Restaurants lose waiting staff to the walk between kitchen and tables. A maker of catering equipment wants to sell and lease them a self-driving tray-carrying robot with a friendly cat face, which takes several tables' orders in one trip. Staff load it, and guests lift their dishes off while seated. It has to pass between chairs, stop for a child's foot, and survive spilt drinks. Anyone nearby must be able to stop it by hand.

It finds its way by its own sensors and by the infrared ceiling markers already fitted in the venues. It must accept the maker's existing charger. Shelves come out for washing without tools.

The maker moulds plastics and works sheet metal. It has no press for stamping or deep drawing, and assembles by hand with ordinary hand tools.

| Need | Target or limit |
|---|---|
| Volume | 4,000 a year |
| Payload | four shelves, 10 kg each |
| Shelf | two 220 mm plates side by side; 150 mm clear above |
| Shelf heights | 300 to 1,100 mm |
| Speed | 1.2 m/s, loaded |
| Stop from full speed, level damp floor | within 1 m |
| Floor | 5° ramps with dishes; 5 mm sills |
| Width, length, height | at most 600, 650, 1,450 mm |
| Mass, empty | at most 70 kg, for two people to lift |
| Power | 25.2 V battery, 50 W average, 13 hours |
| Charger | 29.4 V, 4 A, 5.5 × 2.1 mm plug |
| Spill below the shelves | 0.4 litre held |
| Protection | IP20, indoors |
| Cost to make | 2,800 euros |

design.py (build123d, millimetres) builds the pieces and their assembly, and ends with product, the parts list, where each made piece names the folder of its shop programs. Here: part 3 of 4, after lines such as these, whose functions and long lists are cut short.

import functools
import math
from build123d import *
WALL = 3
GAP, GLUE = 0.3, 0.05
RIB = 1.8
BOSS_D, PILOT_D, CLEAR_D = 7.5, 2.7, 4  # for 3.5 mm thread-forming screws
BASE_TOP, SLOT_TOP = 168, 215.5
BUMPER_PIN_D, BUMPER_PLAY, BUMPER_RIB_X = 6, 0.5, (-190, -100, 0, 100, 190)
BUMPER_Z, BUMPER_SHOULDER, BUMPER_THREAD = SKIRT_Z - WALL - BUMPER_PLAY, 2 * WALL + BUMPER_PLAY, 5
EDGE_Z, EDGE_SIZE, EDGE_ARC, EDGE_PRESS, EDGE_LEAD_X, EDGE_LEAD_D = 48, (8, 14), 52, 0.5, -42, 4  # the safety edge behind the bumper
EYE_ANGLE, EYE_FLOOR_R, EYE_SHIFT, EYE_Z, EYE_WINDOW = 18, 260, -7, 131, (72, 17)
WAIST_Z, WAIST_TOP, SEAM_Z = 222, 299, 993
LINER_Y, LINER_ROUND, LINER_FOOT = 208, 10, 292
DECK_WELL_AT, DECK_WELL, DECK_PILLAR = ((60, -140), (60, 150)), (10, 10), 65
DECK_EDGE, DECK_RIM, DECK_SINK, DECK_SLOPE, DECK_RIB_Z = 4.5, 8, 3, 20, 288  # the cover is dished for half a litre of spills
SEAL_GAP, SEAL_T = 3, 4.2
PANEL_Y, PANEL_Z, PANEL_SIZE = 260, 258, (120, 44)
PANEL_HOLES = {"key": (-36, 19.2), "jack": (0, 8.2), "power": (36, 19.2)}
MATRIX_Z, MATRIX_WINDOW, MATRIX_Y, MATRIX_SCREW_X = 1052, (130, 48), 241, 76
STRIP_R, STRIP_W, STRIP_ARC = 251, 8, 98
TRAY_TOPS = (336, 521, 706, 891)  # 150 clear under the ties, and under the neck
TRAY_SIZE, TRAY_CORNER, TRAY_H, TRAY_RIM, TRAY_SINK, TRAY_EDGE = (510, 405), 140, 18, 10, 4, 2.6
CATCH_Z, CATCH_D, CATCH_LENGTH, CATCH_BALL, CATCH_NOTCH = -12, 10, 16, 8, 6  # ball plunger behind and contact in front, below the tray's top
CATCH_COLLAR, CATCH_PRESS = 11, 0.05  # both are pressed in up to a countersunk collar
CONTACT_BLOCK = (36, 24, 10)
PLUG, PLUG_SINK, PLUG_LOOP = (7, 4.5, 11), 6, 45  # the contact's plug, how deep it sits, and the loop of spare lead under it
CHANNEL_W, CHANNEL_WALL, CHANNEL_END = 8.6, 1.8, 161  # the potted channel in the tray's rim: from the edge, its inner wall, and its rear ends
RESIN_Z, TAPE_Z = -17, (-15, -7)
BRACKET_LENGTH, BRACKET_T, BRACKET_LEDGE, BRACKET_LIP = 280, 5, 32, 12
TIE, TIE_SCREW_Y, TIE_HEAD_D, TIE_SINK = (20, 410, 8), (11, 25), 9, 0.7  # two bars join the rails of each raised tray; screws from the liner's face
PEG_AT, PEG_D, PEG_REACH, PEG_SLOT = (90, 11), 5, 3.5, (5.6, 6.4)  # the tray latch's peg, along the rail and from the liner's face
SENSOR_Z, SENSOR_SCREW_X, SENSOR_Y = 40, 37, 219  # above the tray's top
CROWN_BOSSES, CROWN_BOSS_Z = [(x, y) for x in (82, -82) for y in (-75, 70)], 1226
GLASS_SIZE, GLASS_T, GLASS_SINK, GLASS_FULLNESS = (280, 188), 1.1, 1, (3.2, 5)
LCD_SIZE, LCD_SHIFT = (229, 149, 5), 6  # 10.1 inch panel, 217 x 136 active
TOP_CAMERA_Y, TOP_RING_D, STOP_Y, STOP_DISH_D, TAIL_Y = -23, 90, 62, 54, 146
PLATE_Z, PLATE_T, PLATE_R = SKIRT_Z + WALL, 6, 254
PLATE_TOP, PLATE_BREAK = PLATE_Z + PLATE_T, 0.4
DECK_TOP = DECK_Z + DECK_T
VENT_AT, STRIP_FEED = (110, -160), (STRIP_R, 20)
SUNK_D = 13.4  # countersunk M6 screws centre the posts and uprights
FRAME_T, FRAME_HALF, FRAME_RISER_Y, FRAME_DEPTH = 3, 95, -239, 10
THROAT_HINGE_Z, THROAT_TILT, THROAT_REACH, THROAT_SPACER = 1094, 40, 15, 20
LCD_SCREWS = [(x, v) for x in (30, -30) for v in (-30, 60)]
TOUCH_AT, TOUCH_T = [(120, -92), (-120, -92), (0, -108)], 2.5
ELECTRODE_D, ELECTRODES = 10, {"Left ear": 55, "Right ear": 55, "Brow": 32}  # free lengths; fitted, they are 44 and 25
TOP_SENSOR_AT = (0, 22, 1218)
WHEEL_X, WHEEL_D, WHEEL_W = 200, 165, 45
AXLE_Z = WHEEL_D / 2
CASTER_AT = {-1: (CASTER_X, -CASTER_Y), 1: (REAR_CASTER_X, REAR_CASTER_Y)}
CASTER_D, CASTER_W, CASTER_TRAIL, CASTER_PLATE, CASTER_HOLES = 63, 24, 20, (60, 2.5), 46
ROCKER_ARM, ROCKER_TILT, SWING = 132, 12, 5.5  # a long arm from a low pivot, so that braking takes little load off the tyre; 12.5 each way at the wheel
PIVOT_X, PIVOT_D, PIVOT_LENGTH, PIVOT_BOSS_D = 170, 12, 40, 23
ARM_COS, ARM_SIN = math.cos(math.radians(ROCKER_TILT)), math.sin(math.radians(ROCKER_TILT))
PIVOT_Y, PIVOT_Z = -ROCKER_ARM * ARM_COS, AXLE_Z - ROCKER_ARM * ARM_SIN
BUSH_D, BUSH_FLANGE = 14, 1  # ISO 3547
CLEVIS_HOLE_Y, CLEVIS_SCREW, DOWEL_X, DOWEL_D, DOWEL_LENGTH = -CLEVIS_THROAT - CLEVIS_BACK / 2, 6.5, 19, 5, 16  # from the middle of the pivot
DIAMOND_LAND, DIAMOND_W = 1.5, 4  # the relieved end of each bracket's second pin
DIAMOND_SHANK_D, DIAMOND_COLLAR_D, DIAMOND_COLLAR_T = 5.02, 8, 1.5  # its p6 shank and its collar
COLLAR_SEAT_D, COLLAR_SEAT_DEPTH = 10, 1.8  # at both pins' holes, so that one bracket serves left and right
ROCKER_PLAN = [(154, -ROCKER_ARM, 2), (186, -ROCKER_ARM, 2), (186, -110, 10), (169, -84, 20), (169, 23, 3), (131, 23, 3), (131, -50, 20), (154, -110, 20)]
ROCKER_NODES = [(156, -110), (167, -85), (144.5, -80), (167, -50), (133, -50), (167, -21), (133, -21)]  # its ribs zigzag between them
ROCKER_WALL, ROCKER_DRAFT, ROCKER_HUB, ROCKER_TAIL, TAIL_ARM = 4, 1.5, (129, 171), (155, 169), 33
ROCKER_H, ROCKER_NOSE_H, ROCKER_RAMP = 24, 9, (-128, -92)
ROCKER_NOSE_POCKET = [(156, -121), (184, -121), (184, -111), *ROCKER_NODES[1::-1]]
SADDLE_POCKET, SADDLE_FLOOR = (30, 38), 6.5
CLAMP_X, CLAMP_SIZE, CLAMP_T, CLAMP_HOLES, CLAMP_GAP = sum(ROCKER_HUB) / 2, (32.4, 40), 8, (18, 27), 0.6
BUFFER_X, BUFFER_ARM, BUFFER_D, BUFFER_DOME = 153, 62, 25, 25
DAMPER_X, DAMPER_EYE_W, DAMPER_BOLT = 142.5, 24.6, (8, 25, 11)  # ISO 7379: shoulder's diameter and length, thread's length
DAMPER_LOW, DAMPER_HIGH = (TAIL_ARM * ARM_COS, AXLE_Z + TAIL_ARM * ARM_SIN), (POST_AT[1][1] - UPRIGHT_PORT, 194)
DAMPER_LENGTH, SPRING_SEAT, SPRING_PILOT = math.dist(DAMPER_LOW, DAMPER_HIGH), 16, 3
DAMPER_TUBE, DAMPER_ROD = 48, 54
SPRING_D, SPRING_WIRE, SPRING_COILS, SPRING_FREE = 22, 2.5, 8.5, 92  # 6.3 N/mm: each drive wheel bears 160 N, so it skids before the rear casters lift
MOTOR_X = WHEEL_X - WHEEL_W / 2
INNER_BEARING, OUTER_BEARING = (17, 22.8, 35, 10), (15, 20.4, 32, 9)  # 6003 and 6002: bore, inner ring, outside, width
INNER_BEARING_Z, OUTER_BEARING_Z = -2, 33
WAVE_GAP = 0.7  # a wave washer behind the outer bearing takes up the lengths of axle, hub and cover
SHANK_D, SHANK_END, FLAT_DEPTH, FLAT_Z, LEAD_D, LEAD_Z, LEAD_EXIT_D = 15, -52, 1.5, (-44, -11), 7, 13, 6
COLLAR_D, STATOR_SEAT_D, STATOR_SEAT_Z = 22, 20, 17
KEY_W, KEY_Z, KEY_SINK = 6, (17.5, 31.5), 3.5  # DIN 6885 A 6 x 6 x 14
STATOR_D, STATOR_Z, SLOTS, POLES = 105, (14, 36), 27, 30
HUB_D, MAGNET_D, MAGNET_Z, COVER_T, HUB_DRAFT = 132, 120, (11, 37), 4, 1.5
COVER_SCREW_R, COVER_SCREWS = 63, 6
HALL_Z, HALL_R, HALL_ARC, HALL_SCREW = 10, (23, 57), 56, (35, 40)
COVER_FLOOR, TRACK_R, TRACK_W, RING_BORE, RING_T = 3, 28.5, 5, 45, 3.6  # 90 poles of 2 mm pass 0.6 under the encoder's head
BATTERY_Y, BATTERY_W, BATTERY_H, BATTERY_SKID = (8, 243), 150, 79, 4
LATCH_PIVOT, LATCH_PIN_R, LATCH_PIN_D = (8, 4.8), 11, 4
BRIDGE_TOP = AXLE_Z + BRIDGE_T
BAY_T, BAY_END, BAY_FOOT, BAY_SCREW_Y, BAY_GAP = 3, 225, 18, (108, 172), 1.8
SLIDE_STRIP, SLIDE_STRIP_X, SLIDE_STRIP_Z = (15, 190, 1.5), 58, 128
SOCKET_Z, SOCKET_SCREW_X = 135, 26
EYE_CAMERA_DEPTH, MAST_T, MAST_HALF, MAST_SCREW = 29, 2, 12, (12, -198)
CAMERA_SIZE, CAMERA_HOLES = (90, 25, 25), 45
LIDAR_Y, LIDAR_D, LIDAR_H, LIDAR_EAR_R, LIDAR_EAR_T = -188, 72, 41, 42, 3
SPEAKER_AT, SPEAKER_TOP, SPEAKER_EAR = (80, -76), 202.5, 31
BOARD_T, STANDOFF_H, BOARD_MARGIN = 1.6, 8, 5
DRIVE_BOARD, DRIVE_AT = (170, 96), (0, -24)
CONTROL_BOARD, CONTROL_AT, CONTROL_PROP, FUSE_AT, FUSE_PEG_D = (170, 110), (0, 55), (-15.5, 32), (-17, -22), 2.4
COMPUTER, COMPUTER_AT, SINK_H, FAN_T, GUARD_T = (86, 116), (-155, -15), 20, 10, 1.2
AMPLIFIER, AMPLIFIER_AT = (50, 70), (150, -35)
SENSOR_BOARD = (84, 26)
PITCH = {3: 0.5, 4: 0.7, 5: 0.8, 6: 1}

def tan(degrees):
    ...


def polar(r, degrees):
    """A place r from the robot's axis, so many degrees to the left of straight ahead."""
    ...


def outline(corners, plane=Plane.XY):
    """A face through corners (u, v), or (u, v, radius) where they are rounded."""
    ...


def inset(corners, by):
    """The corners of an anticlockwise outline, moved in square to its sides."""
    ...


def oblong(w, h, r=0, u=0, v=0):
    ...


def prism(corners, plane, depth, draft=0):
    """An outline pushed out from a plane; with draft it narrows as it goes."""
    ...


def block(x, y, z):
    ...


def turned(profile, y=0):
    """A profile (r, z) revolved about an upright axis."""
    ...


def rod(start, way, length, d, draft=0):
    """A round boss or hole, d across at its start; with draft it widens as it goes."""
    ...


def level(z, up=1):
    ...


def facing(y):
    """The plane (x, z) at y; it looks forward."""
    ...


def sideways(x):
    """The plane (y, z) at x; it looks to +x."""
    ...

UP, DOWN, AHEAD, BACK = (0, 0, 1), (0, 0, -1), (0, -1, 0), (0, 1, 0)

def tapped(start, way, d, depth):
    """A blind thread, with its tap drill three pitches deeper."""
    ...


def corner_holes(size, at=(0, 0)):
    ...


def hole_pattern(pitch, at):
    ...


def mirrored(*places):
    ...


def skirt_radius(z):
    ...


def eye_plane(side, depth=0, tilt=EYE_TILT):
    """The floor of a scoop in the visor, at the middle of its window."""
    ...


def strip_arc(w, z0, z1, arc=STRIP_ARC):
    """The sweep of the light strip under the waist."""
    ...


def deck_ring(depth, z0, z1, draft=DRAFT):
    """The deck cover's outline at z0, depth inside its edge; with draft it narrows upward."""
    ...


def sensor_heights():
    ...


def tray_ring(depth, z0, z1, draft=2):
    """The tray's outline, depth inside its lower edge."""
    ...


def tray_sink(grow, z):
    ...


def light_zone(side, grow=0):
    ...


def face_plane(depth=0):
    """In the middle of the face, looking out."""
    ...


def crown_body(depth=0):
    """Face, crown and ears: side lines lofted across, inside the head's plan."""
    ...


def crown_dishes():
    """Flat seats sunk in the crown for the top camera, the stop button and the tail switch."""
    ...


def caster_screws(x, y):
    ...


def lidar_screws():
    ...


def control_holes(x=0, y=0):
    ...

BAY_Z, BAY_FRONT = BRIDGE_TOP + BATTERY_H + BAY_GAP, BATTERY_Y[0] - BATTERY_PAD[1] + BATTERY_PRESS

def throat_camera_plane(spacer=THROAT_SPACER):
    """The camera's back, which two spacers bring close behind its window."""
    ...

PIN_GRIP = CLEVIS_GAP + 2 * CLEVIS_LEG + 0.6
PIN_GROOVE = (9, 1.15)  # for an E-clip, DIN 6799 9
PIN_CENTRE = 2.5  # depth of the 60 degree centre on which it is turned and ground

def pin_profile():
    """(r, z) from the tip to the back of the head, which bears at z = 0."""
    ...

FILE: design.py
def make_pivot_pin():
    profile = pin_profile()
    with BuildPart() as part:
        with BuildSketch(Plane.XZ):
            Polygon((0, profile[-1][1]), *reversed(profile), (PIN_CENTRE * tan(30), profile[0][1]), (0, profile[0][1] - PIN_CENTRE), align=None)
            with Locations((PIN_GROOVE[0] / 2, PIN_GRIP)):
                Rectangle(3, PIN_GROOVE[1], align=Align.MIN, mode=Mode.SUBTRACT)
        revolve(axis=Axis.Z)
    return part.part


def rocker_bores():
    """Start and end in x, y, outside and bore of the bosses for pivot and damper."""
    return [(PIVOT_X - PIVOT_LENGTH / 2, PIVOT_X + PIVOT_LENGTH / 2, -ROCKER_ARM, PIVOT_BOSS_D, BUSH_D), (*ROCKER_TAIL, TAIL_ARM, 14, 6)]


CLAMP_TOP = AXLE_Z - SHANK_D / 2 + FLAT_DEPTH


def clamp_screws(side=1):
    return hole_pattern(CLAMP_HOLES, (side * CLAMP_X, 0))


def saddle(d):
    """The upper half of a cylinder over the axle."""
    return rod((ROCKER_HUB[0], 0, AXLE_Z), (1, 0, 0), ROCKER_HUB[1] - ROCKER_HUB[0], d) & block((0, 200), (-d, d), (AXLE_Z, AXLE_Z + d))


def rocker_casting():
    """The left rocker, lying level and without its holes: a tub with diagonal ribs against the wheel's twist, and a saddle for the axle."""
    nose, low, high = ROCKER_PLAN[0][1] - 5, AXLE_Z + ROCKER_NOSE_H, AXLE_Z + ROCKER_H
    cells = [ROCKER_NOSE_POCKET] + [ROCKER_NODES[k:k + 3][::(-1) ** k] for k in range(len(ROCKER_NODES) - 2)]
    with BuildPart() as part:
        add(prism(ROCKER_PLAN, level(AXLE_Z), ROCKER_H, ROCKER_DRAFT))
        add([prism([(x, y, 1.5) for x, y in inset(cell, ROCKER_WALL / 2)], level(AXLE_Z + ROCKER_WALL), ROCKER_H, -ROCKER_DRAFT) for cell in cells], mode=Mode.SUBTRACT)
        fillet(part.faces().filter_by(Plane.XY).group_by(Axis.Z)[1].edges(), 1)
        add(prism(oblong(*SADDLE_POCKET, 2, CLAMP_X), level(AXLE_Z + SADDLE_FLOOR), ROCKER_H, -ROCKER_DRAFT), mode=Mode.SUBTRACT)
        add(prism([(nose, low), (ROCKER_RAMP[0], low, 10), (ROCKER_RAMP[1] + 2, high + 1), (nose, high + 1)], sideways(0), 200), mode=Mode.SUBTRACT)
        add(prism(oblong(ROCKER_TAIL[1] - ROCKER_TAIL[0] - 2, TAIL_ARM - 20, 0, sum(ROCKER_TAIL) / 2, TAIL_ARM / 2 + 10), level(AXLE_Z), 6.5, ROCKER_DRAFT))
        add([rod((x0, y, AXLE_Z), (1, 0, 0), x1 - x0, d) for x0, x1, y, d, _ in rocker_bores()] + [saddle(SHANK_D + 9)])
        add([rod((x, y, CLAMP_TOP + CLAMP_GAP), UP, AXLE_Z - CLAMP_TOP, 10, 2) for x, y in clamp_screws()])
        add(saddle(SHANK_D), mode=Mode.SUBTRACT)
    return part.part


def make_left_rocker():
    """Trails the drive wheel; the coil-over presses its tail down. A buffer under it ends its fall, and a rubber on the damper its rise."""
    with BuildPart() as part:
        add(rocker_casting())
        add([rod((x0 - 3, y, AXLE_Z), (1, 0, 0), x1 - x0 + 6, d) for x0, x1, y, _, d in rocker_bores()], mode=Mode.SUBTRACT)
        for x0, x1, y, _, d in rocker_bores()[:1]:
            with Locations(Plane((x1, y, AXLE_Z), z_dir=(1, 0, 0)), Plane((x0, y, AXLE_Z), z_dir=(-1, 0, 0))):
                CounterSinkHole(d / 2, d / 2 + 0.3, 1, 90)
        add([rod((x, y, CLAMP_TOP), UP, 20, 5) for x, y in clamp_screws()], mode=Mode.SUBTRACT)
    return part.part


def make_right_rocker():
    with BuildPart() as part:
        add(mirror(make_left_rocker(), Plane.YZ, mode=Mode.PRIVATE))
    return part.part


def make_axle_clamp():
    """Lies in the axle's flat, and draws the axle up into the rocker's saddle."""
    with BuildPart() as part:
        with BuildSketch():
            RectangleRounded(*CLAMP_SIZE, 4)
            with GridLocations(*CLAMP_HOLES, 2, 2):
                Circle(5.5 / 2, mode=Mode.SUBTRACT)
        extrude(amount=CLAMP_T)
    return part.part


def make_spring():
    with BuildPart() as part:
        with BuildSketch():
            Circle(SPRING_D / 2)
            Circle(SPRING_D / 2 - SPRING_WIRE, mode=Mode.SUBTRACT)
        extrude(amount=DAMPER_LENGTH - 2 * SPRING_SEAT)
    return part.part


# ---------------------------------------------------------------- Hub motor
def axle_profile():
    """(r, z) from the outer end to the end of the shank; the bearings' inner rings stand still, and slide on g6 seats."""
    outer, seat, collar, inner, shank = OUTER_BEARING[0] / 2 - 0.005, STATOR_SEAT_D / 2 + 0.02, COLLAR_D / 2, INNER_BEARING[0] / 2 - 0.005, SHANK_D / 2 - 0.015
    end, step, collar_z, shoulder = OUTER_BEARING_Z + OUTER_BEARING[3], OUTER_BEARING_Z - WAVE_GAP, INNER_BEARING_Z + INNER_BEARING[3], ROCKER_HUB[1] - MOTOR_X
    return [(outer - 0.6, end), (outer, end - 0.6), (outer, step), (seat - 0.3, step), (seat, step - 0.3), (seat, STATOR_SEAT_Z), (collar, STATOR_SEAT_Z),
            (collar, collar_z), (inner, collar_z), (inner, shoulder + 0.3), (inner - 0.3, shoulder), (shank, shoulder), (shank, SHANK_END + 1), (shank - 1, SHANK_END)]


def key_plane():
    """The floor of the stator's keyseat; x runs along the axle."""
    return Plane((0, STATOR_SEAT_D / 2 - KEY_SINK, sum(KEY_Z) / 2), x_dir=UP, z_dir=BACK)


def make_axle():
    """Stands still in the rocker, held on its flat; the motor's lead leaves through it."""
    profile = axle_profile()
    with BuildPart() as part:
        with BuildSketch(Plane.XZ):
            Polygon((0, SHANK_END), *reversed(profile), (0, profile[0][1]), align=None)
        revolve(axis=Axis.Z)
        add(turned([(0, SHANK_END), (LEAD_D / 2, SHANK_END), (LEAD_D / 2, LEAD_Z + 4), (0, LEAD_Z + 4 + LEAD_D / 2 * tan(20))]), mode=Mode.SUBTRACT)
        add(block((-10, 10), (SHANK_D / 2 - FLAT_DEPTH, 10), FLAT_Z), mode=Mode.SUBTRACT)
        add(rod((0, 0, LEAD_Z), BACK, COLLAR_D, LEAD_EXIT_D), mode=Mode.SUBTRACT)
        with BuildSketch(key_plane()):
            SlotOverall(KEY_Z[1] - KEY_Z[0], KEY_W)
        extrude(amount=KEY_W, mode=Mode.SUBTRACT)
    return part.part


def cover_screws():
    return [polar(COVER_SCREW_R, k * 360 / COVER_SCREWS) for k in range(COVER_SCREWS)]


def hub_radius(z):
    return HUB_D / 2 - (z - COVER_T) * tan(HUB_DRAFT)


def hub_profile(stock=0):
    """(r, z); with stock, as cast: more metal and draft on the rim and in both bores."""
    lean, seat, boss, floor = tan(HUB_DRAFT) * bool(stock), OUTER_BEARING[2] / 2 - 0.01, OUTER_BEARING_Z, OUTER_BEARING_Z + OUTER_BEARING[3]
    bore = [(MAGNET_D / 2 - stock, COVER_T - stock)] if stock else [(MAGNET_D / 2 + 0.5, COVER_T), (MAGNET_D / 2, COVER_T + 0.5)]
    mouth = [(seat - stock, boss)] if stock else [(seat + 0.5, boss), (seat, boss + 0.5)]
    return [(0, WHEEL_W + 1.5), (19, WHEEL_W + 1.5, 2), (24, WHEEL_W, 2), (hub_radius(WHEEL_W), WHEEL_W, 3), (hub_radius(COVER_T - stock), COVER_T - stock), *bore,
            (MAGNET_D / 2 - stock - 33 * lean, MAGNET_Z[1] - stock), (MAGNET_D / 2 - 2, MAGNET_Z[1] - stock), (MAGNET_D / 2 - 2.3, floor, 1.5), (20.5, floor, 1.5), (20, boss, 1), *mouth,
            (seat - stock - 9 * lean, floor - stock), (seat - 2.5 + stock / 3, floor - stock), (seat - 3, floor + 1.5, 0.6), (0, floor + 1.5)]


def make_hub():
    """The rotor's cup: tyre outside, magnet ring and outer bearing inside."""
    with BuildPart() as part:
        revolve(outline(hub_profile(), Plane.XZ), Axis.Z)
        add([tapped((x, y, COVER_T), UP, 3, 8) for x, y in cover_screws()], mode=Mode.SUBTRACT)
    return part.part


def cover_profile(stock=0):
    lean, seat, spigot, top = tan(3) * bool(stock), INNER_BEARING[2] / 2 - 0.01, MAGNET_D / 2 - 0.02, INNER_BEARING_Z + INNER_BEARING[3]
    nose = [(spigot + stock, COVER_T + 3)] if stock else [(spigot, COVER_T + 2.5), (spigot - 0.5, COVER_T + 3)]
    mouth = [(seat - stock, top)] if stock else [(seat + 0.5, top), (seat, top - 0.5)]
    return [(13, -4.5), (21.5, -4.5, 1), (22, 0, 1.5), (HUB_D / 2 - 0.2, 0, 1), (HUB_D / 2, COVER_T + stock), (spigot + stock + 3 * lean, COVER_T + stock), *nose, (spigot - 3, COVER_T + 3), (spigot - 3.4, COVER_FLOOR, 1),
            (22.4, COVER_FLOOR, 1.5), (22, top), *mouth, (seat - stock - 5 * lean, INNER_BEARING_Z + stock), (13.2, INNER_BEARING_Z + stock)]


def make_hub_cover():
    """Closes the hub on a spigot and carries the inner bearing."""
    with BuildPart() as part:
        revolve(outline(cover_profile(), Plane.XZ), Axis.Z)
        add([rod((x, y, -1), UP, COVER_T + 1, 3.4) for x, y in cover_screws()], mode=Mode.SUBTRACT)
    return part.part


# ---------------------------------------------------------------- Circuit boards
def board(size, holes):
    with BuildPart() as part:
        with BuildSketch():
            RectangleRounded(*size, 3)
            with Locations(*holes):
                Circle(3.2 / 2, mode=Mode.SUBTRACT)
        extrude(amount=BOARD_T)
    return part.part


def make_drive_board():
    return board(DRIVE_BOARD, corner_holes(DRIVE_BOARD))


def make_control_board():
    with BuildPart() as part:
        add(board(CONTROL_BOARD, control_holes()))
        with Locations(FUSE_AT):
            Hole(FUSE_PEG_D / 2)
    return part.part


def make_sensor_board():
    return board(SENSOR_BOARD, mirrored((SENSOR_SCREW_X, 0)))


def hall_screws():
    return [polar(HALL_SCREW[0], 180 + a) for a in (HALL_SCREW[1], -HALL_SCREW[1])]


def make_hall_board():
    """An arc on the stator, with three Hall latches at the magnets' ends and the encoder's head over its ring."""
    with BuildPart() as part:
        with BuildSketch():
            Circle(HALL_R[1])
            Circle(HALL_R[0], mode=Mode.SUBTRACT)
            Polygon((0, 0), polar(120, 180 - HALL_ARC), polar(120, 180 + HALL_ARC), align=None, mode=Mode.INTERSECT)
            with Locations(*hall_screws()):
                Circle(3.2 / 2, mode=Mode.SUBTRACT)
        extrude(amount=BOARD_T)
    return part.part


# ---------------------------------------------------------------- Bought units
def shaped(body, *holes):
    """A bought part from its solids, less its holes."""
    with BuildPart() as part:
        add(body)
        if holes:
            add(list(holes), mode=Mode.SUBTRACT)
    return part.part


def hexagon(across, z, height):
    return prism([polar(across / math.sqrt(3), 60 * k) for k in range(6)], level(z), height)


def tube(bore, outside, z0, z1):
    return turned([(bore / 2, z0), (outside / 2, z0), (outside / 2, z1), (bore / 2, z1)])


def shank(d, length):
    return [(0, -length), (0.4 * d, -length), (d / 2, 0.1 * d - length)]


def button_screw(d, length):
    head, high, key = {4: (7.6, 2.2, 2.5), 5: (9.5, 2.75, 3), 6: (10.5, 3.3, 4)}[d]
    return shaped(turned([*shank(d, length), (d / 2, 0), (head / 2, 0), (head / 2, 0.3 * high), (0.37 * head, 0.75 * high), (0.22 * head, high), (0, high)]), hexagon(key, 0.4 * high, high))


def pan_screw(d, length, pointed=False):
    head, high = {3: (5.6, 2.4), 2.9: (5.5, 2.4), 3.5: (6.6, 2.9)}[d]
    tip = [(0, -length), (0.1 * d, -length), (d / 2, 0.8 * d - length)] if pointed else shank(d, length)
    cross = [block((-a, a), (-b, b), (0.45 * high, high)) for a, b in ((0.25 * head, 0.35), (0.35, 0.25 * head))]
    return shaped(turned([*tip, (d / 2, 0), (head / 2, 0), (head / 2, 0.5 * high), (0.32 * head, high), (0, high)]), *cross)


def sunk_screw(d, length):
    head, key = {4: (TIE_HEAD_D, 2.5), 5: (11.2, 3), 6: (SUNK_D, 4)}[d]
    return shaped(turned([*shank(d, length), (d / 2, (d - head) / 2), (head / 2, 0), (0, 0)]), hexagon(key, -2, 2))


def shoulder_screw(d, shoulder, grip, thread, head, high):
    """Its head bears at z = 0."""
    r = shoulder / 2 - 0.02
    return shaped(turned([*shank(d, grip + thread), (d / 2, -grip), (r, -grip), (r, 0), (head / 2, 0), (head / 2, high), (0, high)]), hexagon(shoulder / 2, 0.45 * high, high))


def dowel(d, length):
    return shaped(turned([(0, 0), (0.4 * d, 0), (d / 2, 0.1 * d), (d / 2, length - 0.1 * d), (0.4 * d, length), (0, length)]))


def make_diamond_pin():
    """Its end in the base plate bears only fore and aft, so the distance to the round dowel may stray; its collar is caught between bracket and plate."""
    r, land, pressed, collar, lead = DOWEL_D / 2, DIAMOND_LAND / 2, DIAMOND_SHANK_D / 2, DIAMOND_COLLAR_D / 2, 0.5
    seat = PLATE_T + COLLAR_SEAT_DEPTH
    under = seat - DIAMOND_COLLAR_T
    body = turned([(0, 0), (r - lead, 0), (r, lead), (r, under), (collar, under), (collar, seat), (pressed, seat), (pressed, DOWEL_LENGTH - lead), (pressed - lead, DOWEL_LENGTH), (0, DOWEL_LENGTH)])
    crest = math.sqrt(r ** 2 - land ** 2)
    reliefs = [[(side * x, y) for x, y in ((land, -DOWEL_D), (DOWEL_D, -DOWEL_D), (DOWEL_D, DOWEL_D), (land, DOWEL_D), (land, crest), (DIAMOND_W / 2, 0), (land, -crest))] for side in (1, -1)]
    return shaped(body, *(prism(relief, level(0), under) for relief in reliefs))


def make_stator_key():
    with BuildPart() as part:
        with BuildSketch():
            SlotOverall(KEY_Z[1] - KEY_Z[0] - 0.2, KEY_W)
        extrude(amount=KEY_W)
    return part.part


def standoff(d, across, high, stud):
    return shaped([hexagon(across, 0, high), rod((0, 0, 0), DOWN, stud, d)], rod((0, 0, high), DOWN, 2 * d, d))


def panel_nut(d, across, high):
    return shaped(hexagon(across, 0, high), rod((0, 0, 0), UP, high, d))


def make_e_clip():
    return shaped(tube(PIN_GROOVE[0], 18.5, 0, 1.1), block((-3.8, 3.8), (-10, 0), (0, 2)))


def make_bush():
    return shaped([tube(PIVOT_D + 0.03, BUSH_D + 0.05, -12, 0), tube(PIVOT_D + 0.03, 20, 0, BUSH_FLANGE)])


def make_buffer():
    """A squat rubber on the base plate; its dome meets the rocker at the end of its fall."""
    slope = math.radians(ROCKER_TILT - SWING)
    centre = PIVOT_Z - PLATE_TOP + (BUFFER_ARM * math.sin(slope) - BUFFER_DOME) / math.cos(slope)
    return shaped([Solid.make_sphere(BUFFER_DOME, level(centre), 0, 90) & rod((0, 0, 0), UP, BUFFER_DOME, BUFFER_D), rod((0, 0, 0), DOWN, PLATE_T, 6)])


def damper_end(*more):
    """An eye about x and a spring seat; the damper runs along z."""
    eye = rod((-DAMPER_EYE_W / 2, 0, 0), (1, 0, 0), DAMPER_EYE_W, 14)
    return [eye, rod((0, 0, 0), UP, SPRING_SEAT, 10), rod((0, 0, SPRING_SEAT - 3), UP, 3, SPRING_D + 1), rod((0, 0, SPRING_SEAT), UP, SPRING_PILOT, SPRING_D - 2 * SPRING_WIRE - 0.6), *more]


def damper_eye():
    return rod((-15, 0, 0), (1, 0, 0), 30, DAMPER_BOLT[0] + 0.04)


def make_damper_body():
    return shaped(damper_end(rod((0, 0, SPRING_SEAT), UP, DAMPER_TUBE, 15)), damper_eye(), rod((0, 0, SPRING_SEAT - 1), UP, 60, 6.06))


def make_damper_rod():
    return shaped(damper_end(rod((0, 0, SPRING_SEAT), UP, DAMPER_ROD, 6)), damper_eye())


def make_bump_rubber():
    """Grips the damper's rod inside the spring, and meets the tube at the end of the rocker's rise."""
    slope, arm = math.radians(ROCKER_TILT + SWING), ROCKER_ARM + TAIL_ARM
    shortest = math.dist((PIVOT_Y + arm * math.cos(slope), PIVOT_Z + arm * math.sin(slope)), DAMPER_HIGH)
    return shaped(tube(5.8, 14, SPRING_SEAT + SPRING_PILOT, shortest - SPRING_SEAT - DAMPER_TUBE))


def make_caster_plate():
    size, t = CASTER_PLATE
    race = turned([(0, -t), (19, -t), (19, -8), (5, -8), (5, -13.2), (8, -13.2), (8, -15.5), (0, -15.5)])
    return shaped([prism(oblong(size, size, 6), level(-t), t), race], *(rod((x, y, 0), DOWN, t, 5.5) for x, y in caster_screws(0, 0)))


def make_caster_fork():
    hub, inner = (CASTER_TRAIL, CASTER_D / 2 - AXLE_Z), CASTER_W / 2 + 0.3
    cheek = [(-13, -11), (hub[0] - 8, hub[1] - 9, 8), (hub[0] + 11, hub[1] - 9, 8), (hub[0] + 4, -22, 6), (13, -11)]
    cheeks = [prism(cheek, sideways(x), 2.5) for x in (inner, -inner - 2.5)]
    return shaped([tube(10.1, 41, -13.1, -8.1), *cheeks, rod((-inner - 4.5, *hub), (1, 0, 0), 2 * inner + 9, 8)])


def make_caster_wheel():
    r, w = CASTER_D / 2, CASTER_W / 2
    return shaped(turned([(4.04, -w), (10, -w), (12, 4 - w), (21, 4 - w), (23, -w), (r, -w, 7), (r, w, 7), (23, w), (21, w - 4), (12, w - 4), (10, w), (4.04, w)]))


def make_tyre():
    r = WHEEL_D / 2
    grooves = [tube(WHEEL_D - 3, WHEEL_D + 2, z - 1, z + 1) for z in (15, 30)]
    return shaped(turned([(HUB_D / 2 + 0.4, 0), (r, 0, 12), (r, WHEEL_W, 12), (hub_radius(WHEEL_W) + 0.03, WHEEL_W), (hub_radius(COVER_T + 0.5) + 0.03, COVER_T + 0.5), (HUB_D / 2 + 0.4, COVER_T + 0.5)]), *grooves)


def bearing_ring(bearing, outer):
    """The outer ring is drawn with the balls, as a ridge that runs in the inner ring's groove."""
    bore, ring, outside, width = bearing
    r, edge = ring / 2 + 0.05 * outer, (outside if outer else bore) / 2
    return shaped(turned([(edge, 0, 0.3), (r, 0), (r, width / 2 - 1.5), (r - 1, width / 2 - 0.8), (r - 1, width / 2 + 0.8), (r, width / 2 + 1.5), (r, width), (edge, width, 0.3)]))


def make_stator():
    """Laminations with 27 wound teeth on a pressed carrier."""
    z0, z1 = STATOR_Z
    carrier = turned([(STATOR_SEAT_D / 2, STATOR_SEAT_Z), (16, STATOR_SEAT_Z), (16, 23), (32, 23), (32, z0), (37, z0), (37, z1), (32, z1), (32, 27), (16, 27), (16, 32), (STATOR_SEAT_D / 2, 32)])
    tooth = prism([(36, -2), (50, -2), (50, -4.8), (STATOR_D / 2 - 0.25, -4.8), (STATOR_D / 2 - 0.25, 4.8), (50, 4.8), (50, 2), (36, 2)], level(z0), z1 - z0)
    coil = prism(oblong(8.2, z1 - z0 + 7, 3, 0, (z0 + z1) / 2), sideways(38), 11)
    poles = [solid.rotate(Axis.Z, k * 360 / SLOTS) for k in range(SLOTS) for solid in (tooth, coil)]
    posts = [rod((x, y, HALL_Z), UP, 14, 5.8) for x, y in hall_screws()]
    keyway = block((-KEY_W / 2 - 0.01, KEY_W / 2 + 0.01), (0, STATOR_SEAT_D / 2 + 2.8), (z0, z1))
    return shaped([carrier, *poles, *posts], keyway, *(rod((x, y, HALL_Z), UP, 8, 3) for x, y in hall_screws()))


def make_magnet_ring():
    """A steel ring lined with 30 magnets."""
    z0, z1 = MAGNET_Z
    magnet = block((STATOR_D / 2 + 0.6, MAGNET_D / 2 - 3), (-5, 5), (z0 + 1, z1 - 1))
    return shaped([tube(MAGNET_D - 8, MAGNET_D - 0.06, z0, z1), *(magnet.rotate(Axis.Z, k * 360 / POLES) for k in range(POLES))])


def make_encoder_ring():
    bore, outside = RING_BORE / 2, TRACK_R + TRACK_W / 2
    return shaped(turned([(bore + 1.6, 0), (outside, 0), (outside, RING_T), (bore, RING_T), (bore, 1.6)]))


def make_battery():
    """Seven cells in series and ten in parallel, cased, on two skids, with a grip at the back; its chamfered ends lead it into the bay and the latch behind it."""
    y0, y1 = BATTERY_Y
    with BuildPart() as case:
        add(prism(oblong(BATTERY_W, BATTERY_H - BATTERY_SKID, 4, 0, (BATTERY_H + BATTERY_SKID) / 2), facing(y1), y1 - y0))
        chamfer(case.faces().filter_by(Plane.XZ).edges(), 2)
    skids = [block((x - 6, x + 6), (y0 + 3, y1 - 6), (0, BATTERY_SKID + 1)) for x in (45, -45)]
    return shaped([case.part, *skids], prism(oblong(84, 24, 10, 0, 50), facing(y1), 22), prism(oblong(30.4, 8.4, 1, 0, SOCKET_Z - BRIDGE_TOP), facing(y0), -12))


def make_slide_strip():
    """It lies along y, and stands on z = 0."""
    return shaped(prism(oblong(*SLIDE_STRIP[:2], 3), Plane.XY, SLIDE_STRIP[2]))


def make_safety_edge():
    """A hollow rubber profile round the front skirt; two strips inside it meet wherever it is pressed."""
    (high, wide), crest = EDGE_SIZE, skirt_radius(EDGE_Z) + EDGE_SIZE[0]
    low, top = EDGE_Z - wide / 2, EDGE_Z + wide / 2
    section = outline([(skirt_radius(low) + GLUE, low), (crest, low, 0.7 * high), (crest, top, 0.7 * high), (skirt_radius(top) + GLUE, top)], Plane.XZ)
    return shaped(Solid.revolve(section, 2 * EDGE_ARC, Axis.Z).rotate(Axis.Z, -90 - EDGE_ARC))


def make_deck_seal():
    """Foam tape round the deck cover's edge, drawn as thick as it is free."""
    low, top = WAIST_TOP - DECK_EDGE, WAIST_TOP - GAP
    return shaped(deck_ring(-SEAL_T, low, top, 0), deck_ring(0, low, WAIST_TOP))


def catch_body():
    r = (CATCH_D + CATCH_PRESS) / 2
    return turned([(0, 0), (0, -CATCH_LENGTH), (r - 0.5, -CATCH_LENGTH), (r, 0.5 - CATCH_LENGTH), (r, r - CATCH_COLLAR / 2), (CATCH_COLLAR / 2, 0)])


def make_tray_plunger():
    """Its face is z = 0; the ball is drawn where it sits on the edges of the tray's notch."""
    r, wall = CATCH_BALL / 2, LINER_Y - BRACKET_T - TRAY_SIZE[1] / 2 + (TRAY_H + CATCH_Z) * tan(2)
    centre = wall - math.sqrt(r ** 2 - (CATCH_NOTCH / 2) ** 2)
    return shaped([catch_body(), Solid.make_sphere(r, level(centre))])


def plug_section():
    """One corner is cut off as a key."""
    w, h = PLUG[0] / 2, PLUG[1] / 2
    return [(-w, -h), (w, -h), (w, h - 1), (w - 1, h), (-w, h)]


def make_tray_contact():
    """Two sprung pins, one above the other, reach to the tray's contact block; its back is a socket."""
    reach = LINER_Y - BRACKET_T - TRAY_SIZE[1] / 2
    pins = [turned([(0, -1), (1, -1), (1, reach, 0.9), (0, reach)], y) for y in (2, -2)]
    return shaped([catch_body(), *pins], prism(plug_section(), level(-CATCH_LENGTH), PLUG_SINK))


def make_contact_plug():
    """Ends the lead from a sensor board. It hangs out through the liner's hole until the rail is offered up, and is plugged in the open."""
    return shaped(prism(plug_section(), level(PLUG_SINK - CATCH_LENGTH), -PLUG[2]))


def make_contact_block():
    """Two gilt strips along its face feed a tray's lights; it hangs under the tray's floor."""
    w, d, h = CONTACT_BLOCK
    return shaped(prism(oblong(w, d, 1, 0, (d - TRAY_SIZE[1]) / 2), level(-TRAY_SINK - WALL), -h))


def make_battery_socket():
    ears = prism(oblong(2 * SOCKET_SCREW_X + 10, 14, 3), Plane.XY, 3)
    return shaped([ears, prism(oblong(36, 14, 2), Plane.XY, 12), prism(oblong(30, 8, 1), Plane.XY, -15, 5)], *(rod((x, 0, 0), UP, 3, 3.4) for x in (SOCKET_SCREW_X, -SOCKET_SCREW_X)))


def make_depth_camera():
    w, h, d = CAMERA_SIZE
    lenses = [rod((x, 0, d), DOWN, 1, 9) for x in (-24, 0, 24)]
    return shaped(prism(oblong(w, h, 10), Plane.XY, d), *lenses, *(rod((x, 0, 0), UP, 6, 3) for x in (CAMERA_HOLES / 2, -CAMERA_HOLES / 2)))


def make_lidar():
    """Hangs head down from three ears; z = 0 is the deck's top."""
    r, low = LIDAR_D / 2, 4 - LIDAR_H
    places = [(x, y - LIDAR_Y) for x, y in lidar_screws()]
    body = turned([(0, low), (r, low, 3), (r, low + 7), (r - 1.5, low + 8), (r - 1.5, low + 20), (r, low + 21), (r, 4), (0, 4)])
    return shaped([body, *(rod((x * 0.96, y * 0.96, 0), UP, LIDAR_EAR_T, 15) for x, y in places)], *(rod((x, y, 0), UP, LIDAR_EAR_T, 3.4) for x, y in places))


def make_speaker():
    """A closed box that plays toward -y; z = 0 is the top of its ears."""
    ears = prism(oblong(2 * SPEAKER_EAR + 10, 10, 4), Plane.XY, -3)
    cone = prism(oblong(42, 26, 12, 0, -10), facing(-14), -4, 35)
    return shaped([prism(oblong(50, 28, 3), level(-28), 35), ears], cone, *(rod((x, 0, 0), DOWN, 3, CLEAR_D) for x in (SPEAKER_EAR, -SPEAKER_EAR)))


def module(size, *parts):
    """A bought board with four fixing holes."""
    return shaped([prism(oblong(*size, 3), Plane.XY, BOARD_T), *parts], *(rod((x, y, 0), UP, BOARD_T, 3.2) for x, y in corner_holes(size)))


def fan_screws():
    return [(20, 20), (-20, -20)]


def make_computer():
    """Processor under a finned sink, with rows of sockets along two edges."""
    sink = [block((-25, 25), (-25, 25), (BOARD_T, 7))] + [block((x - 0.75, x + 0.75), (-25, 25), (7, SINK_H)) for x in range(-12, 13, 4)] + [block((x - 4, x + 4), (-25, 25), (7, SINK_H)) for x in (20, -20)]
    sockets = [block((28, 43), (y - 7, y + 7), (BOARD_T, 16)) for y in (-36, -18, 0, 18, 36)] + [block((x - 8, x + 8), (-58, -48), (BOARD_T, 9)) for x in (-20, 0, 20)]
    return shaped(module(COMPUTER, *sink, *sockets), *(rod((x, y, SINK_H), DOWN, 9, 3) for x, y in fan_screws()))


def make_fan():
    blades = [block((9, 23.8), (-0.6, 0.6), (-3.5, 3.5)).rotate(Axis.X, 40).moved(Pos(0, 0, 5)).rotate(Axis.Z, k * 360 / 7) for k in range(7)]
    frame = shaped(prism(oblong(50, 50, 4), Plane.XY, FAN_T), rod((0, 0, 0), UP, FAN_T, 48.6), *(rod((x, y, 0), UP, FAN_T, 3.4) for x in (20, -20) for y in (20, -20)))
    return shaped([frame, rod((0, 0, 0), UP, 9, 20), block((-25, 25), (-1.5, 1.5), (0, 1.2)), *blades])


def make_fan_guard():
    rings = [tube(d - 2.4, d, 0, GUARD_T) for d in (14, 26, 38, 50)]
    bars = [prism(oblong(57, 1.6), Plane.XY, GUARD_T).rotate(Axis.Z, angle) for angle in (45, 135)]
    eyes = [(x, y, 0) for x in (20, -20) for y in (20, -20)]
    return shaped([*rings, *bars, *(rod(eye, UP, GUARD_T, 7.5) for eye in eyes)], *(rod(eye, UP, GUARD_T, 3.4) for eye in eyes))


def make_amplifier():
    coils = [block((x - 5, x + 5), (-22, -12), (BOARD_T, 9)) for x in (-17, -6, 6, 17)]
    return module(AMPLIFIER, block((-14, 14), (-8, 12), (BOARD_T, 15)), *coils, block((-12, 12), (26, 35), (BOARD_T, 11)), block((-12, 12), (-35, -26), (BOARD_T, 11)))


def make_lcd():
    """Bonded behind the cover glass; z = 0 is the glass's back."""
    w, h, t = LCD_SIZE
    back = GLASS_SINK - FRAME_DEPTH
    studs = [rod((x, v, back), UP, -back - t, 8) for x, v in LCD_SCREWS]
    return shaped([prism(oblong(w, h, 1, 0, LCD_SHIFT), Plane.XY, -t), *studs], *(rod((x, v, back), UP, 6, 3) for x, v in LCD_SCREWS))


def make_top_camera():
    """An upward infrared camera in a ring of lamps and microphones."""
    r = TOP_RING_D / 2 - 0.5
    return shaped(turned([(0, -16), (31.5, -16), (31.5, 0), (r, 0), (r, 5, 1.5), (r - 7, 8, 2), (32, 6), (31, 4), (9, 4), (8, 7), (0, 8)]))


def make_stop_button():
    return shaped(turned([(0, -28), (7.8, -28), (7.8, -12), (8, -12), (8, 0), (11, 0), (11, 2), (7, 2), (7, 5), (17, 5), (17, 9, 2), (6, 12, 6), (0, 12)]))


def panel_switch(d, length):
    return turned([(0, -length), (d / 2 - 0.3, -length), (d / 2 - 0.3, -10), (d / 2, -10), (d / 2, 0), (d / 2 + 1.5, 0), (d / 2 + 0.8, 1.8), (d / 2 - 2, 1.8), (d / 2 - 2, 1.2), (0, 1.2)])


def make_tail_switch():
    return shaped(panel_switch(12, 17))


def make_power_button():
    return shaped(panel_switch(19, 30))


def make_key_switch():
    return shaped(panel_switch(19, 30), block((-1, 1), (-4, 4), (-8, 2)))


def make_charge_jack():
    return shaped(turned([(0, -13), (3.25, -13), (3.25, -8), (4, -8), (4, 0), (5, 0), (5, 2), (2.8, 2), (2.8, -7), (1.05, -7), (1.05, 0), (0, 0)]))


def make_dot_matrix():
    plate = prism(oblong(2 * MATRIX_SCREW_X + 12, MATRIX_WINDOW[1] - 4, 3), Plane.XY, -BOARD_T)
    return shaped([plate, prism(oblong(MATRIX_WINDOW[0] - 6, MATRIX_WINDOW[1] - 8), Plane.XY, 10)], *(rod((x, 0, 0), DOWN, BOARD_T, CLEAR_D) for x in (MATRIX_SCREW_X, -MATRIX_SCREW_X)))

def make_touch_sensor():
    """A board with a lamp; a spring carries its electrode up to the crown."""
    return shaped([prism(oblong(24, 18, 2), Plane.XY, TOUCH_T), block((7, 11), (-2, 2), (TOUCH_T, TOUCH_T + 2))])


def electrode(k):
    """A light coil spring, as the crown's inside squeezes it."""
    foot = CROWN_BOSS_Z + TOUCH_T
    with BuildPart() as part:
        add(tube(ELECTRODE_D - 1, ELECTRODE_D, foot, foot + list(ELECTRODES.values())[k]).moved(Pos(*TOUCH_AT[k])))
        add(crown_body(WALL).moved(Pos(0, 0, -0.1)), mode=Mode.INTERSECT)
    return part.part


def make_antenna():
    return shaped(prism(oblong(18, 80, 2), Plane.XY, 1))


def make_light_strip():
    return shaped(strip_arc(STRIP_W, SLOT_TOP - 3, SLOT_TOP + 0.8, STRIP_ARC - 0.2))


def make_light_tape():
    with BuildPart() as part:
        add(tray_ring(TRAY_EDGE + 0.03, *TAPE_Z))
        add(tray_ring(TRAY_EDGE + 1.5, -TRAY_H, 0), mode=Mode.SUBTRACT)
        add(light_zone(1, -1), mode=Mode.INTERSECT)
    return part.part


def make_potting():
    """Poured into the upturned tray's channel: it buries both light tapes, their leads and the contact block's terminals."""
    with BuildPart() as part:
        add(tray_ring(TRAY_EDGE, RESIN_Z, -TRAY_EDGE))
        add(block((-300, 300), (-300, CHANNEL_END - RIB / 2), (-TRAY_H, 0)), mode=Mode.INTERSECT)
        add([tray_ring(CHANNEL_W, -TRAY_H, 0, -0.6), tray_sink(TRAY_EDGE, -TRAY_SINK - WALL), make_contact_block()], mode=Mode.SUBTRACT)
        behind_tape = tray_ring(TRAY_EDGE + 1.5, -TRAY_H, 0)
        add([(light_zone(side, -1) & block((-300, 300), (-300, 300), TAPE_Z)) - behind_tape for side in (1, -1)], mode=Mode.SUBTRACT)
    return part.part


def bushing(d, length, wall):
    """A rubber sleeve, squeezed into a cable's hole in metal; its collar stands on z = 0."""
    return shaped([tube(d - 2 * wall, d + 0.4, -length, 0), tube(d - 2 * wall, d + 2 * wall, 0, wall)])


# ---------------------------------------------------------------- Places
SIDES = (1, -1)
SIDE_NAMES = {1: "left", -1: "right"}
CASTERS = mirrored(*CASTER_AT.values())
UNDER_ROCKER = Vector(0, ARM_SIN, -ARM_COS)
DRIVE_Z, BOARDS_Z = PLATE_Z + STANDOFF_H, DECK_TOP + STANDOFF_H


def pointing(point, way):
    """A place whose z points that way: the way a screw's head looks."""
    return Plane(point, z_dir=way).location


def across(side, x, y=0, z=AXLE_Z):
    """On a cross axis, looking outward on that side, with y up."""
    return Plane((side * x, y, z), x_dir=(0, side, 0), z_dir=(side, 0, 0)).location


def behind(x, y, z):
    return Plane((x, y, z), x_dir=(1, 0, 0), z_dir=BACK).location


def on_rocker(place=Pos()):
    """A place on a rocker that lies level, tilted with it about the axle."""
    return Pos(0, 0, AXLE_Z) * Rot(ROCKER_TILT, 0, 0) * Pos(0, 0, -AXLE_Z) * place


def motor(side, z=0):
    """On a hub motor's axle, with its flat toward the clamp."""
    return on_rocker(across(side, MOTOR_X + z) * Rot(0, 0, 180))


def damper_point(side, end):
    return Vector(side * DAMPER_X, *end)


def damper_way(side):
    return (damper_point(side, DAMPER_HIGH) - damper_point(side, DAMPER_LOW)).normalized()


def damper_place(side, end, way):
    return Plane(damper_point(side, end), (1, 0, 0), damper_way(side) * way).location


def speaker_place(side):
    return Plane((side * SPEAKER_AT[0], SPEAKER_AT[1], SPEAKER_TOP), (1, side, 0), UP).location


def names(piece, *numbers):
    """Copies by number; one number n stands for 1 to n."""
    return [f"{piece}-{k}" for k in (range(1, numbers[0] + 1) if len(numbers) == 1 else range(numbers[0], numbers[1] + 1))]


def share(piece, each, k):
    """The kth set of so many copies."""
    return names(piece, each * (k - 1) + 1, each * k)


def put(copies, way, travel=40):
    return {"put": copies if isinstance(copies, list) else [copies], "from": [round(v, 4) for v in way], "travel": travel}


def brought(copies, *path):
    return {"put": copies if isinstance(copies, list) else [copies], "path": [[round(v, 2) for v in move] for move in path]}


def group(name, first, *steps):
    return {"group": name, "steps": [{"put": first if isinstance(first, list) else [first]}, *steps]}


def caster(k):
    return [f"Caster plate-{k}", f"Caster fork-{k}", f"Caster wheel-{k}"]


def cable(d, *corners, colour="black", moving=(None, 0)):
    """A cable round corners, bent at 3.4 diameters; its first points may ride on another body."""
    corners, points = [Vector(c) for c in corners], []
    ways = [(b - a).normalized() for a, b in zip(corners, corners[1:])]
    points.append((corners[0], ways[0]))
    for corner, a, b in zip(corners[1:], ways, ways[1:]):
        run = max(3.4 * d * tan(a.get_angle(b) / 2), d)
        points += [(corner - a * run, a), (corner + b * run, b)]
    points.append((corners[-1], ways[-1]))
    return {"d": d, "finish": f"{colour} rubber", "through": [[moving[0] if k < moving[1] else "chassis", [round(v, 2) for v in p], [round(v, 3) for v in way]] for k, (p, way) in enumerate(points)]}


# Sockets on the two large boards, from each board's middle
CONTROL_SOCKETS = {"battery": (-22, -42), "drive": (12, -42), "can": (42, -46), "stop": (-48, -46), "trays": (66, -46), "computer": (-76, -20), "link": (-76, 8),
                   "amplifier": (76, -22), "strip": (76, 4), "key": (-36, 44), "jack": (-2, 44), "power": (28, 46), "matrix": (52, 46), "tail": (-64, -46), "bumper": (-76, 25)}
DRIVE_SOCKETS = {"power": (8, -18), "can": (-4, -38), 1: (62, -21), -1: (-62, -21), ("hall", 1): (77.5, 18), ("hall", -1): (-77.5, 18)}


def control(name, z=BOARDS_Z + BOARD_T):
    return CONTROL_AT[0] + CONTROL_SOCKETS[name][0], CONTROL_AT[1] + CONTROL_SOCKETS[name][1], z


def drive(name, z=DRIVE_Z + BOARD_T):
    return DRIVE_AT[0] + DRIVE_SOCKETS[name][0], DRIVE_AT[1] + DRIVE_SOCKETS[name][1], z


def port(k, out=0, z=BOARDS_Z + 9):
    """The computer's kth socket on its inner edge."""
    return COMPUTER_AT[0] + COMPUTER[0] / 2 + out, COMPUTER_AT[1] + 18 * (k - 2), z


def front_port(k, out=0, z=BOARDS_Z + 5):
    return COMPUTER_AT[0] + 20 * (k - 1), COMPUTER_AT[1] - COMPUTER[1] / 2 - out, z


def up_to_head(x):
    """From the waist up the front column, and through the neck's floor."""
    return [(x, -240, 830), (x, -217, 900), (x, -216, 1085)]


def harness():
    leads, amp_x, amp_y, amp_z = [], *AMPLIFIER_AT, BOARDS_Z + 7
    for side in SIDES:
        rocker = f"{SIDE_NAMES[side]} rocker"
        leads.append(cable(6, (side * (MOTOR_X + 4), 0, AXLE_Z), (side * 105, 0, AXLE_Z), (side * 105, -45, AXLE_Z), drive(side, AXLE_Z), drive(side), moving=(rocker, 2)))
        leads.append(cable(3, drive(side), drive(side, AXLE_Z - 10), drive(("hall", side), AXLE_Z - 10), drive(("hall", side))))
        for u, end, colour in ((-1.6, (38, 12), "yellow"), (0, (38, 12), "blue"), (1.6, (38, 12), "green")):
            leads.append(cable(1.2, *((motor(side) * Pos(u * k, v, z)).position for k, v, z in ((1, 0, 4), (1, 0, LEAD_Z), (1, 14, LEAD_Z), (5, *end))), colour=colour, moving=(rocker, 9)))
        leads.append(cable(1.2, *((motor(side) * Pos(0, v, z)).position for v, z in ((1.6, 4), (1.6, LEAD_Z - 1.5), (HALL_R[0] + 4, LEAD_Z - 1.5))), colour="red", moving=(rocker, 9)))
        back = [eye_plane(side, EYE_CAMERA_DEPTH + run).from_local_coords((side * 38, 0, 0)) for run in (0, 45)]
        k = (1 - side) // 2
        leads.append(cable(4, *back, (side * 7, -150, EYE_Z), (side * 7, -66 + 6 * k, EYE_Z), (side * 7, -66 + 6 * k, 250 - 8 * k), port(k, 30), port(k)))
        x, y = (14, -54) if side > 0 else (-15, -52)
        leads.append(cable(3, (amp_x + side * 5, amp_y - 35, amp_z), (amp_x + side * 5, amp_y - 48 + 3 * k, amp_z), (100, amp_y - 48, 258 + 5 * k), (x, y, 258 + 5 * k), (x, y, 190),
                           (speaker_place(side) * Pos(0, 14, -12)).position, colour="red"))
    leads += [
        cable(7, (0, BAY_FRONT - BAY_T - 12, SOCKET_Z), (-7, -41, SOCKET_Z), (-7, -41, 270), control("battery", 270), control("battery"), colour="red"),
        cable(7, control("drive"), control("drive", 270), drive("power", 270), drive("power"), colour="red"),
        cable(4, control("can"), control("can", 256), (1, -53, 256), (1, -53, 110), drive("can", 80), drive("can")),
        cable(3, (EDGE_LEAD_X, -math.sqrt(skirt_radius(EDGE_Z) ** 2 - EDGE_LEAD_X ** 2), EDGE_Z), (EDGE_LEAD_X, -244, EDGE_Z), (EDGE_LEAD_X, -244, 96), (-13, -145, 96), (-13, -65, 96), (-13, -65, 266),
              control("bumper", 266), control("bumper"), colour="yellow"),
        cable(4, (0, LIDAR_Y, DECK_TOP + 4), (0, LIDAR_Y, 252), (-75, -90, 252), port(2, 37), port(2)),
        cable(4, control("computer"), control("computer", 262), (-125, 70, 262), (-150, 70, BOARDS_Z + 4), (-150, COMPUTER_AT[1] + COMPUTER[1] / 2, BOARDS_Z + 1)),
        cable(3, control("link"), control("link", 254), (-92, 45, 254), port(4, 18), port(4)),
        cable(4, control("amplifier"), control("amplifier", 256), (amp_x, 33, 256), (amp_x, 20, amp_z), (amp_x, amp_y + 35, amp_z)),
        cable(3, port(3), port(3, 14), (-80, -8, 280), (95, -8, 280), (110, amp_y, BOARDS_Z + 5), (amp_x - 14, amp_y, BOARDS_Z + 5)),
        cable(1.5, (COMPUTER_AT[0] - 25, COMPUTER_AT[1], BOARDS_Z + 25), (COMPUTER_AT[0] - 36, COMPUTER_AT[1], BOARDS_Z + 25), (COMPUTER_AT[0] - 36, COMPUTER_AT[1], BOARDS_Z + BOARD_T)),
        cable(3, control("strip"), control("strip", 262), (*STRIP_FEED, 262), (*STRIP_FEED, SLOT_TOP + 0.8)),
        cable(5, control("key"), control("key", PANEL_Z), (PANEL_HOLES["key"][0], PANEL_Y - 30, PANEL_Z), colour="red"),
        cable(5, control("jack"), control("jack", PANEL_Z), (0, 200, PANEL_Z), (0, PANEL_Y - 13, PANEL_Z), colour="red"),
        cable(3, control("power"), control("power", PANEL_Z), (PANEL_HOLES["power"][0], 200, PANEL_Z), (PANEL_HOLES["power"][0], PANEL_Y - 30, PANEL_Z)),
        cable(4, control("matrix"), control("matrix", 278), (10, 190, 278), (10, MATRIX_Y - 1, 278), (10, MATRIX_Y - 1, MATRIX_Z - MATRIX_WINDOW[1] / 2 + 2)),
        cable(6, front_port(2), front_port(2, 45), (-20, -195, 262), (-20, -240, 262), *up_to_head(-20), *(face_plane(d).from_local_coords((-20, 17, 0)) for d in (32, GLASS_SINK + LCD_SIZE[2]))),
        cable(4, front_port(1), front_port(1, 55), (-40, -200, 248), (-30, -246, 248), (-30, -247, 1000), throat_camera_plane().from_local_coords((-30, -CAMERA_SIZE[1] / 2, 12))),
        cable(4, front_port(0), front_port(0, 62), (-120, -150, 272), (-11, -200, 272), (-11, -240, 272), *up_to_head(-11), (-11, -130, 1205), (-11, -85, 1215), (0, TOP_CAMERA_Y, 1217), (0, TOP_CAMERA_Y, crown_dishes()[0][2] - 16)),
        cable(4, control("stop"), control("stop", 274), (21, -190, 274), (21, -240, 274), *up_to_head(21), (36, -130, 1205), (42, -85, 1215), (42, -30, 1217), (42, STOP_Y, 1217), (8, STOP_Y, 1219), colour="yellow"),
        cable(3, control("tail"), control("tail", 268), (28, -180, 268), (28, -240, 268), *up_to_head(28), (44, -130, 1205), (50, -85, 1215), (50, -30, 1217), (50, TAIL_Y, 1214), (6, TAIL_Y, 1214)),
    ]
    for x in (25, -25):
        leads.append(cable(1.5, (-170 + x / 5, COMPUTER_AT[1] + COMPUTER[1] / 2 - 4, BOARDS_Z + BOARD_T), (-170 + x / 5, 39, 276), (-100, 150, 276), (x - 30 * (x > 0), 222, 279), (x, 222, 900), (x, LINER_Y + WALL + 1.5, 992), colour="grey"))
    y, edge, heights = 2.5 - SENSOR_Y, SENSOR_BOARD[1] / 2, sensor_heights()
    leads.append(cable(3, control("trays"), control("trays", 262), (36, -180, 262), (36, -228, 262), (14, y, 320), (14, y, heights[0] - edge)))
    leads += [cable(3, (14, y, a + edge), (14, y, b - edge)) for a, b in zip(heights, heights[1:])]
    leads.append(cable(3, (14, y, heights[-1] + edge), (14, y, 900), (14, -216, 1085), (14, -130, 1205), (14, -85, 1215), (14, -30, 1215.5), (14, TOP_SENSOR_AT[1] - edge, TOP_SENSOR_AT[2] - 2.5)))
    (cx, cy), r = (TRAY_SIZE[0] / 2 - TRAY_CORNER, TRAY_CORNER - TRAY_SIZE[1] / 2), TRAY_CORNER - (TRAY_EDGE + CHANNEL_W) / 2
    plug_y = BRACKET_T - LINER_Y - CATCH_LENGTH + PLUG_SINK - PLUG[2]
    for top, start in zip(TRAY_TOPS, [z - edge for z in heights] + [heights[-1] + edge]):
        z = top + CATCH_Z
        for side in SIDES:
            bend = [(side * (cx + polar(r, a)[0]), cy + polar(r, a)[1], z) for a in (6, 18, 30, 40, 48)]
            high, low = z + 20, z - PLUG_LOOP
            feed = [(1.5, y, start), (1.5, y, high), (7, -246, high)] if start > z else [(1.5, y, start), (7, y, start + 40), (7, y, high), (7, -246, high)]
            leads.append(cable(1.5, *((side * u, v, w) for u, v, w in [*feed, (7, -246, low), (1.5, plug_y - 10, low), (1.5, plug_y - 10, z), (1.5, plug_y, z)])))
            leads.append(cable(2, (side * CONTACT_BLOCK[0] / 2, cy - r, z), *bend))
    hub, z = (0, TOP_CAMERA_Y - 31.5, 1242), CROWN_BOSS_Z + 2.5
    leads.append(cable(3, hub, (0, -72, 1242), (0, -86, z), (0, TOUCH_AT[2][1] + 9, z)))
    leads += [cable(3, (side * 12, TOUCH_AT[2][1], z), (side * 60, -104, z), (side * (TOUCH_AT[0][0] - 12), TOUCH_AT[0][1], z)) for side in SIDES]
    return leads


def suspension_steps(k, side):
    """A hub motor, and its rocker with the coil-over, built on the bench."""
    out, back, name, way = (side, 0, 0), (-side, 0, 0), SIDE_NAMES[side], -damper_way(side)
    return [
        group(f"{name} rotor", f"Hub-{k}", put([f"Outer bearing outside-{k}", f"Outer bearing inside-{k}"], back, 50), put(f"Magnet ring-{k}", back, 50), put(f"Tyre-{k}", out, 60)),
        group(f"{name} cover", f"Hub cover-{k}", put([f"Inner bearing outside-{k}", f"Inner bearing inside-{k}"], out), put(f"Encoder ring-{k}", out)),
        group(f"{name} motor", f"Axle-{k}", put([f"Axle bushing-{k}", f"Stator key-{k}"], UNDER_ROCKER, 10), put(f"Stator-{k}", out, 60), put(f"Hall board-{k}", back, 80), put(share("Hall screw", 2, k), back, 80),
              put(f"@{name} cover", back, 80), put(f"Bearing washer-{k}", out, 20), put(f"@{name} rotor", out, 70), put(share("Cover screw", COVER_SCREWS, k), back)),
        group(f"{name} rod", f"Damper rod-{k}", put(f"Bump rubber-{k}", -way, 70)),
        group(f"{name} coil-over", f"Damper body-{k}", put(f"Spring-{k}", way, 90), put(f"@{name} rod", way, 90)),
        group(f"{name} suspension", f"{name.title()} rocker-1", put(f"Bush-{2 * k - 1}", out, 20), put(f"Bush-{2 * k}", back, 20), put(f"@{name} coil-over", back, 50), put(f"Damper bolt-{2 * k}", back, 50)),
        put(f"@{name} suspension", UP, 160), put(f"Pivot pin-{k}", back, 64), put(f"E clip-{k}", UP, 30)]


def wheel_steps(k, side):
    """A hub motor goes in, and is changed, from below."""
    return [brought(f"@{SIDE_NAMES[side]} motor", UNDER_ROCKER * 4, (0, 0, -150)), put(f"Axle clamp-{k}", DOWN, 60), put(share("Clamp screw", 4, k), UNDER_ROCKER, 70)]


def rail_steps(k):
    """The brackets of one tray: the front one with its contact, plugged before it goes on, the rear one with plunger and latch; then the ties from below."""
    ties = [put(share("Cross tie", 2, k - 1), DOWN), put(share("Tie screw", 8, k - 1), DOWN)] if k > 1 else []
    return [group(f"front rail {k}", f"Tray bracket-{k}", put(f"Tray contact-{k}", BACK), put(f"Contact plug-{k}", AHEAD)),
            brought(f"@front rail {k}", (0, 40, 0), (450, 0, 0)), put(share("Bracket screw", 2, k), BACK),
            group(f"rear rail {k}", f"Tray bracket-{k + 4}", put(f"Tray plunger-{k}", AHEAD), put(f"Tray latch-{k}", UP), put(share("Tray latch screw", 2, k), AHEAD)),
            brought(f"@rear rail {k}", (0, -40, 0), (450, 0, 0)), put(share("Bracket screw", 2, k + 4), AHEAD), *ties]


def shelf_steps(k):
    """With its latch lifted, a tray slides in from the side, against the plunger that presses it onto its contact."""
    lights, tapes = share("Tray light", 2, k), share("Light tape", 2, k)
    return [group(f"tray {k}", f"Tray-{k}", put(lights, DOWN, 20), put(tapes, DOWN, 20), put(f"Contact block-{k}", DOWN, 20),
                  {"put": [f"Potting-{k}"], "in_place": "poured"}, put(f"Mat-{k}", UP)),
            {**put(f"@tray {k}", (1, 0, 0), 560), "aside": {f"tray latch {k}": [0, 0, PEG_REACH + GAP]}}]


def made(folder, material, finish):
    return {"folder": folder, "material": material, "finish": finish}


def bought(name, material, finish, grams, threads=(), **more):
    return {"bought": name, "material": material, "finish": finish, "grams": grams, **({"threads": list(threads)} if threads else {}), **more}


def thread(male, d, start, end, pitch=None):
    return {"male": male, "d": d, "pitch": pitch or PITCH[d], "from": list(start), "to": list(end)}


if __name__ == "__main__":
    m4x8, m4x10, m5x8, m5x10, m5x20, m6x20 = (button_screw(d, length) for d, lengths in ((4, (8, 10)), (5, (8, 10, 20)), (6, (20,))) for length in lengths)
    tie_screw, bracket_screw, sunk_m6x20, bolt = sunk_screw(4, 12), sunk_screw(5, 30), sunk_screw(6, 20), shoulder_screw(6, *DAMPER_BOLT, 13, 5.5)
    bumper_screw, latch_screw = shoulder_screw(4, BUMPER_PIN_D, BUMPER_SHOULDER, BUMPER_THREAD, 16, 2.5), shoulder_screw(6, *LATCH_PIVOT, 6, 16, 4)
    spacers = {"Standoff": (3, 5.5, STANDOFF_H, 4), "Throat spacer": (3, 5.5, THROAT_SPACER, 5), "Deck pillar": (4, 7, DECK_PILLAR, 6)}
    board_standoff, throat_spacer, deck_pillar = (standoff(*size) for size in spacers.values())
    m3x6, m3x8, m3x10, m3x16 = (pan_screw(3, length) for length in (6, 8, 10, 16))
    st10, st13, st19 = (pan_screw(*size, True) for size in ((2.9, 9.5), (3.5, 13), (3.5, 19)))
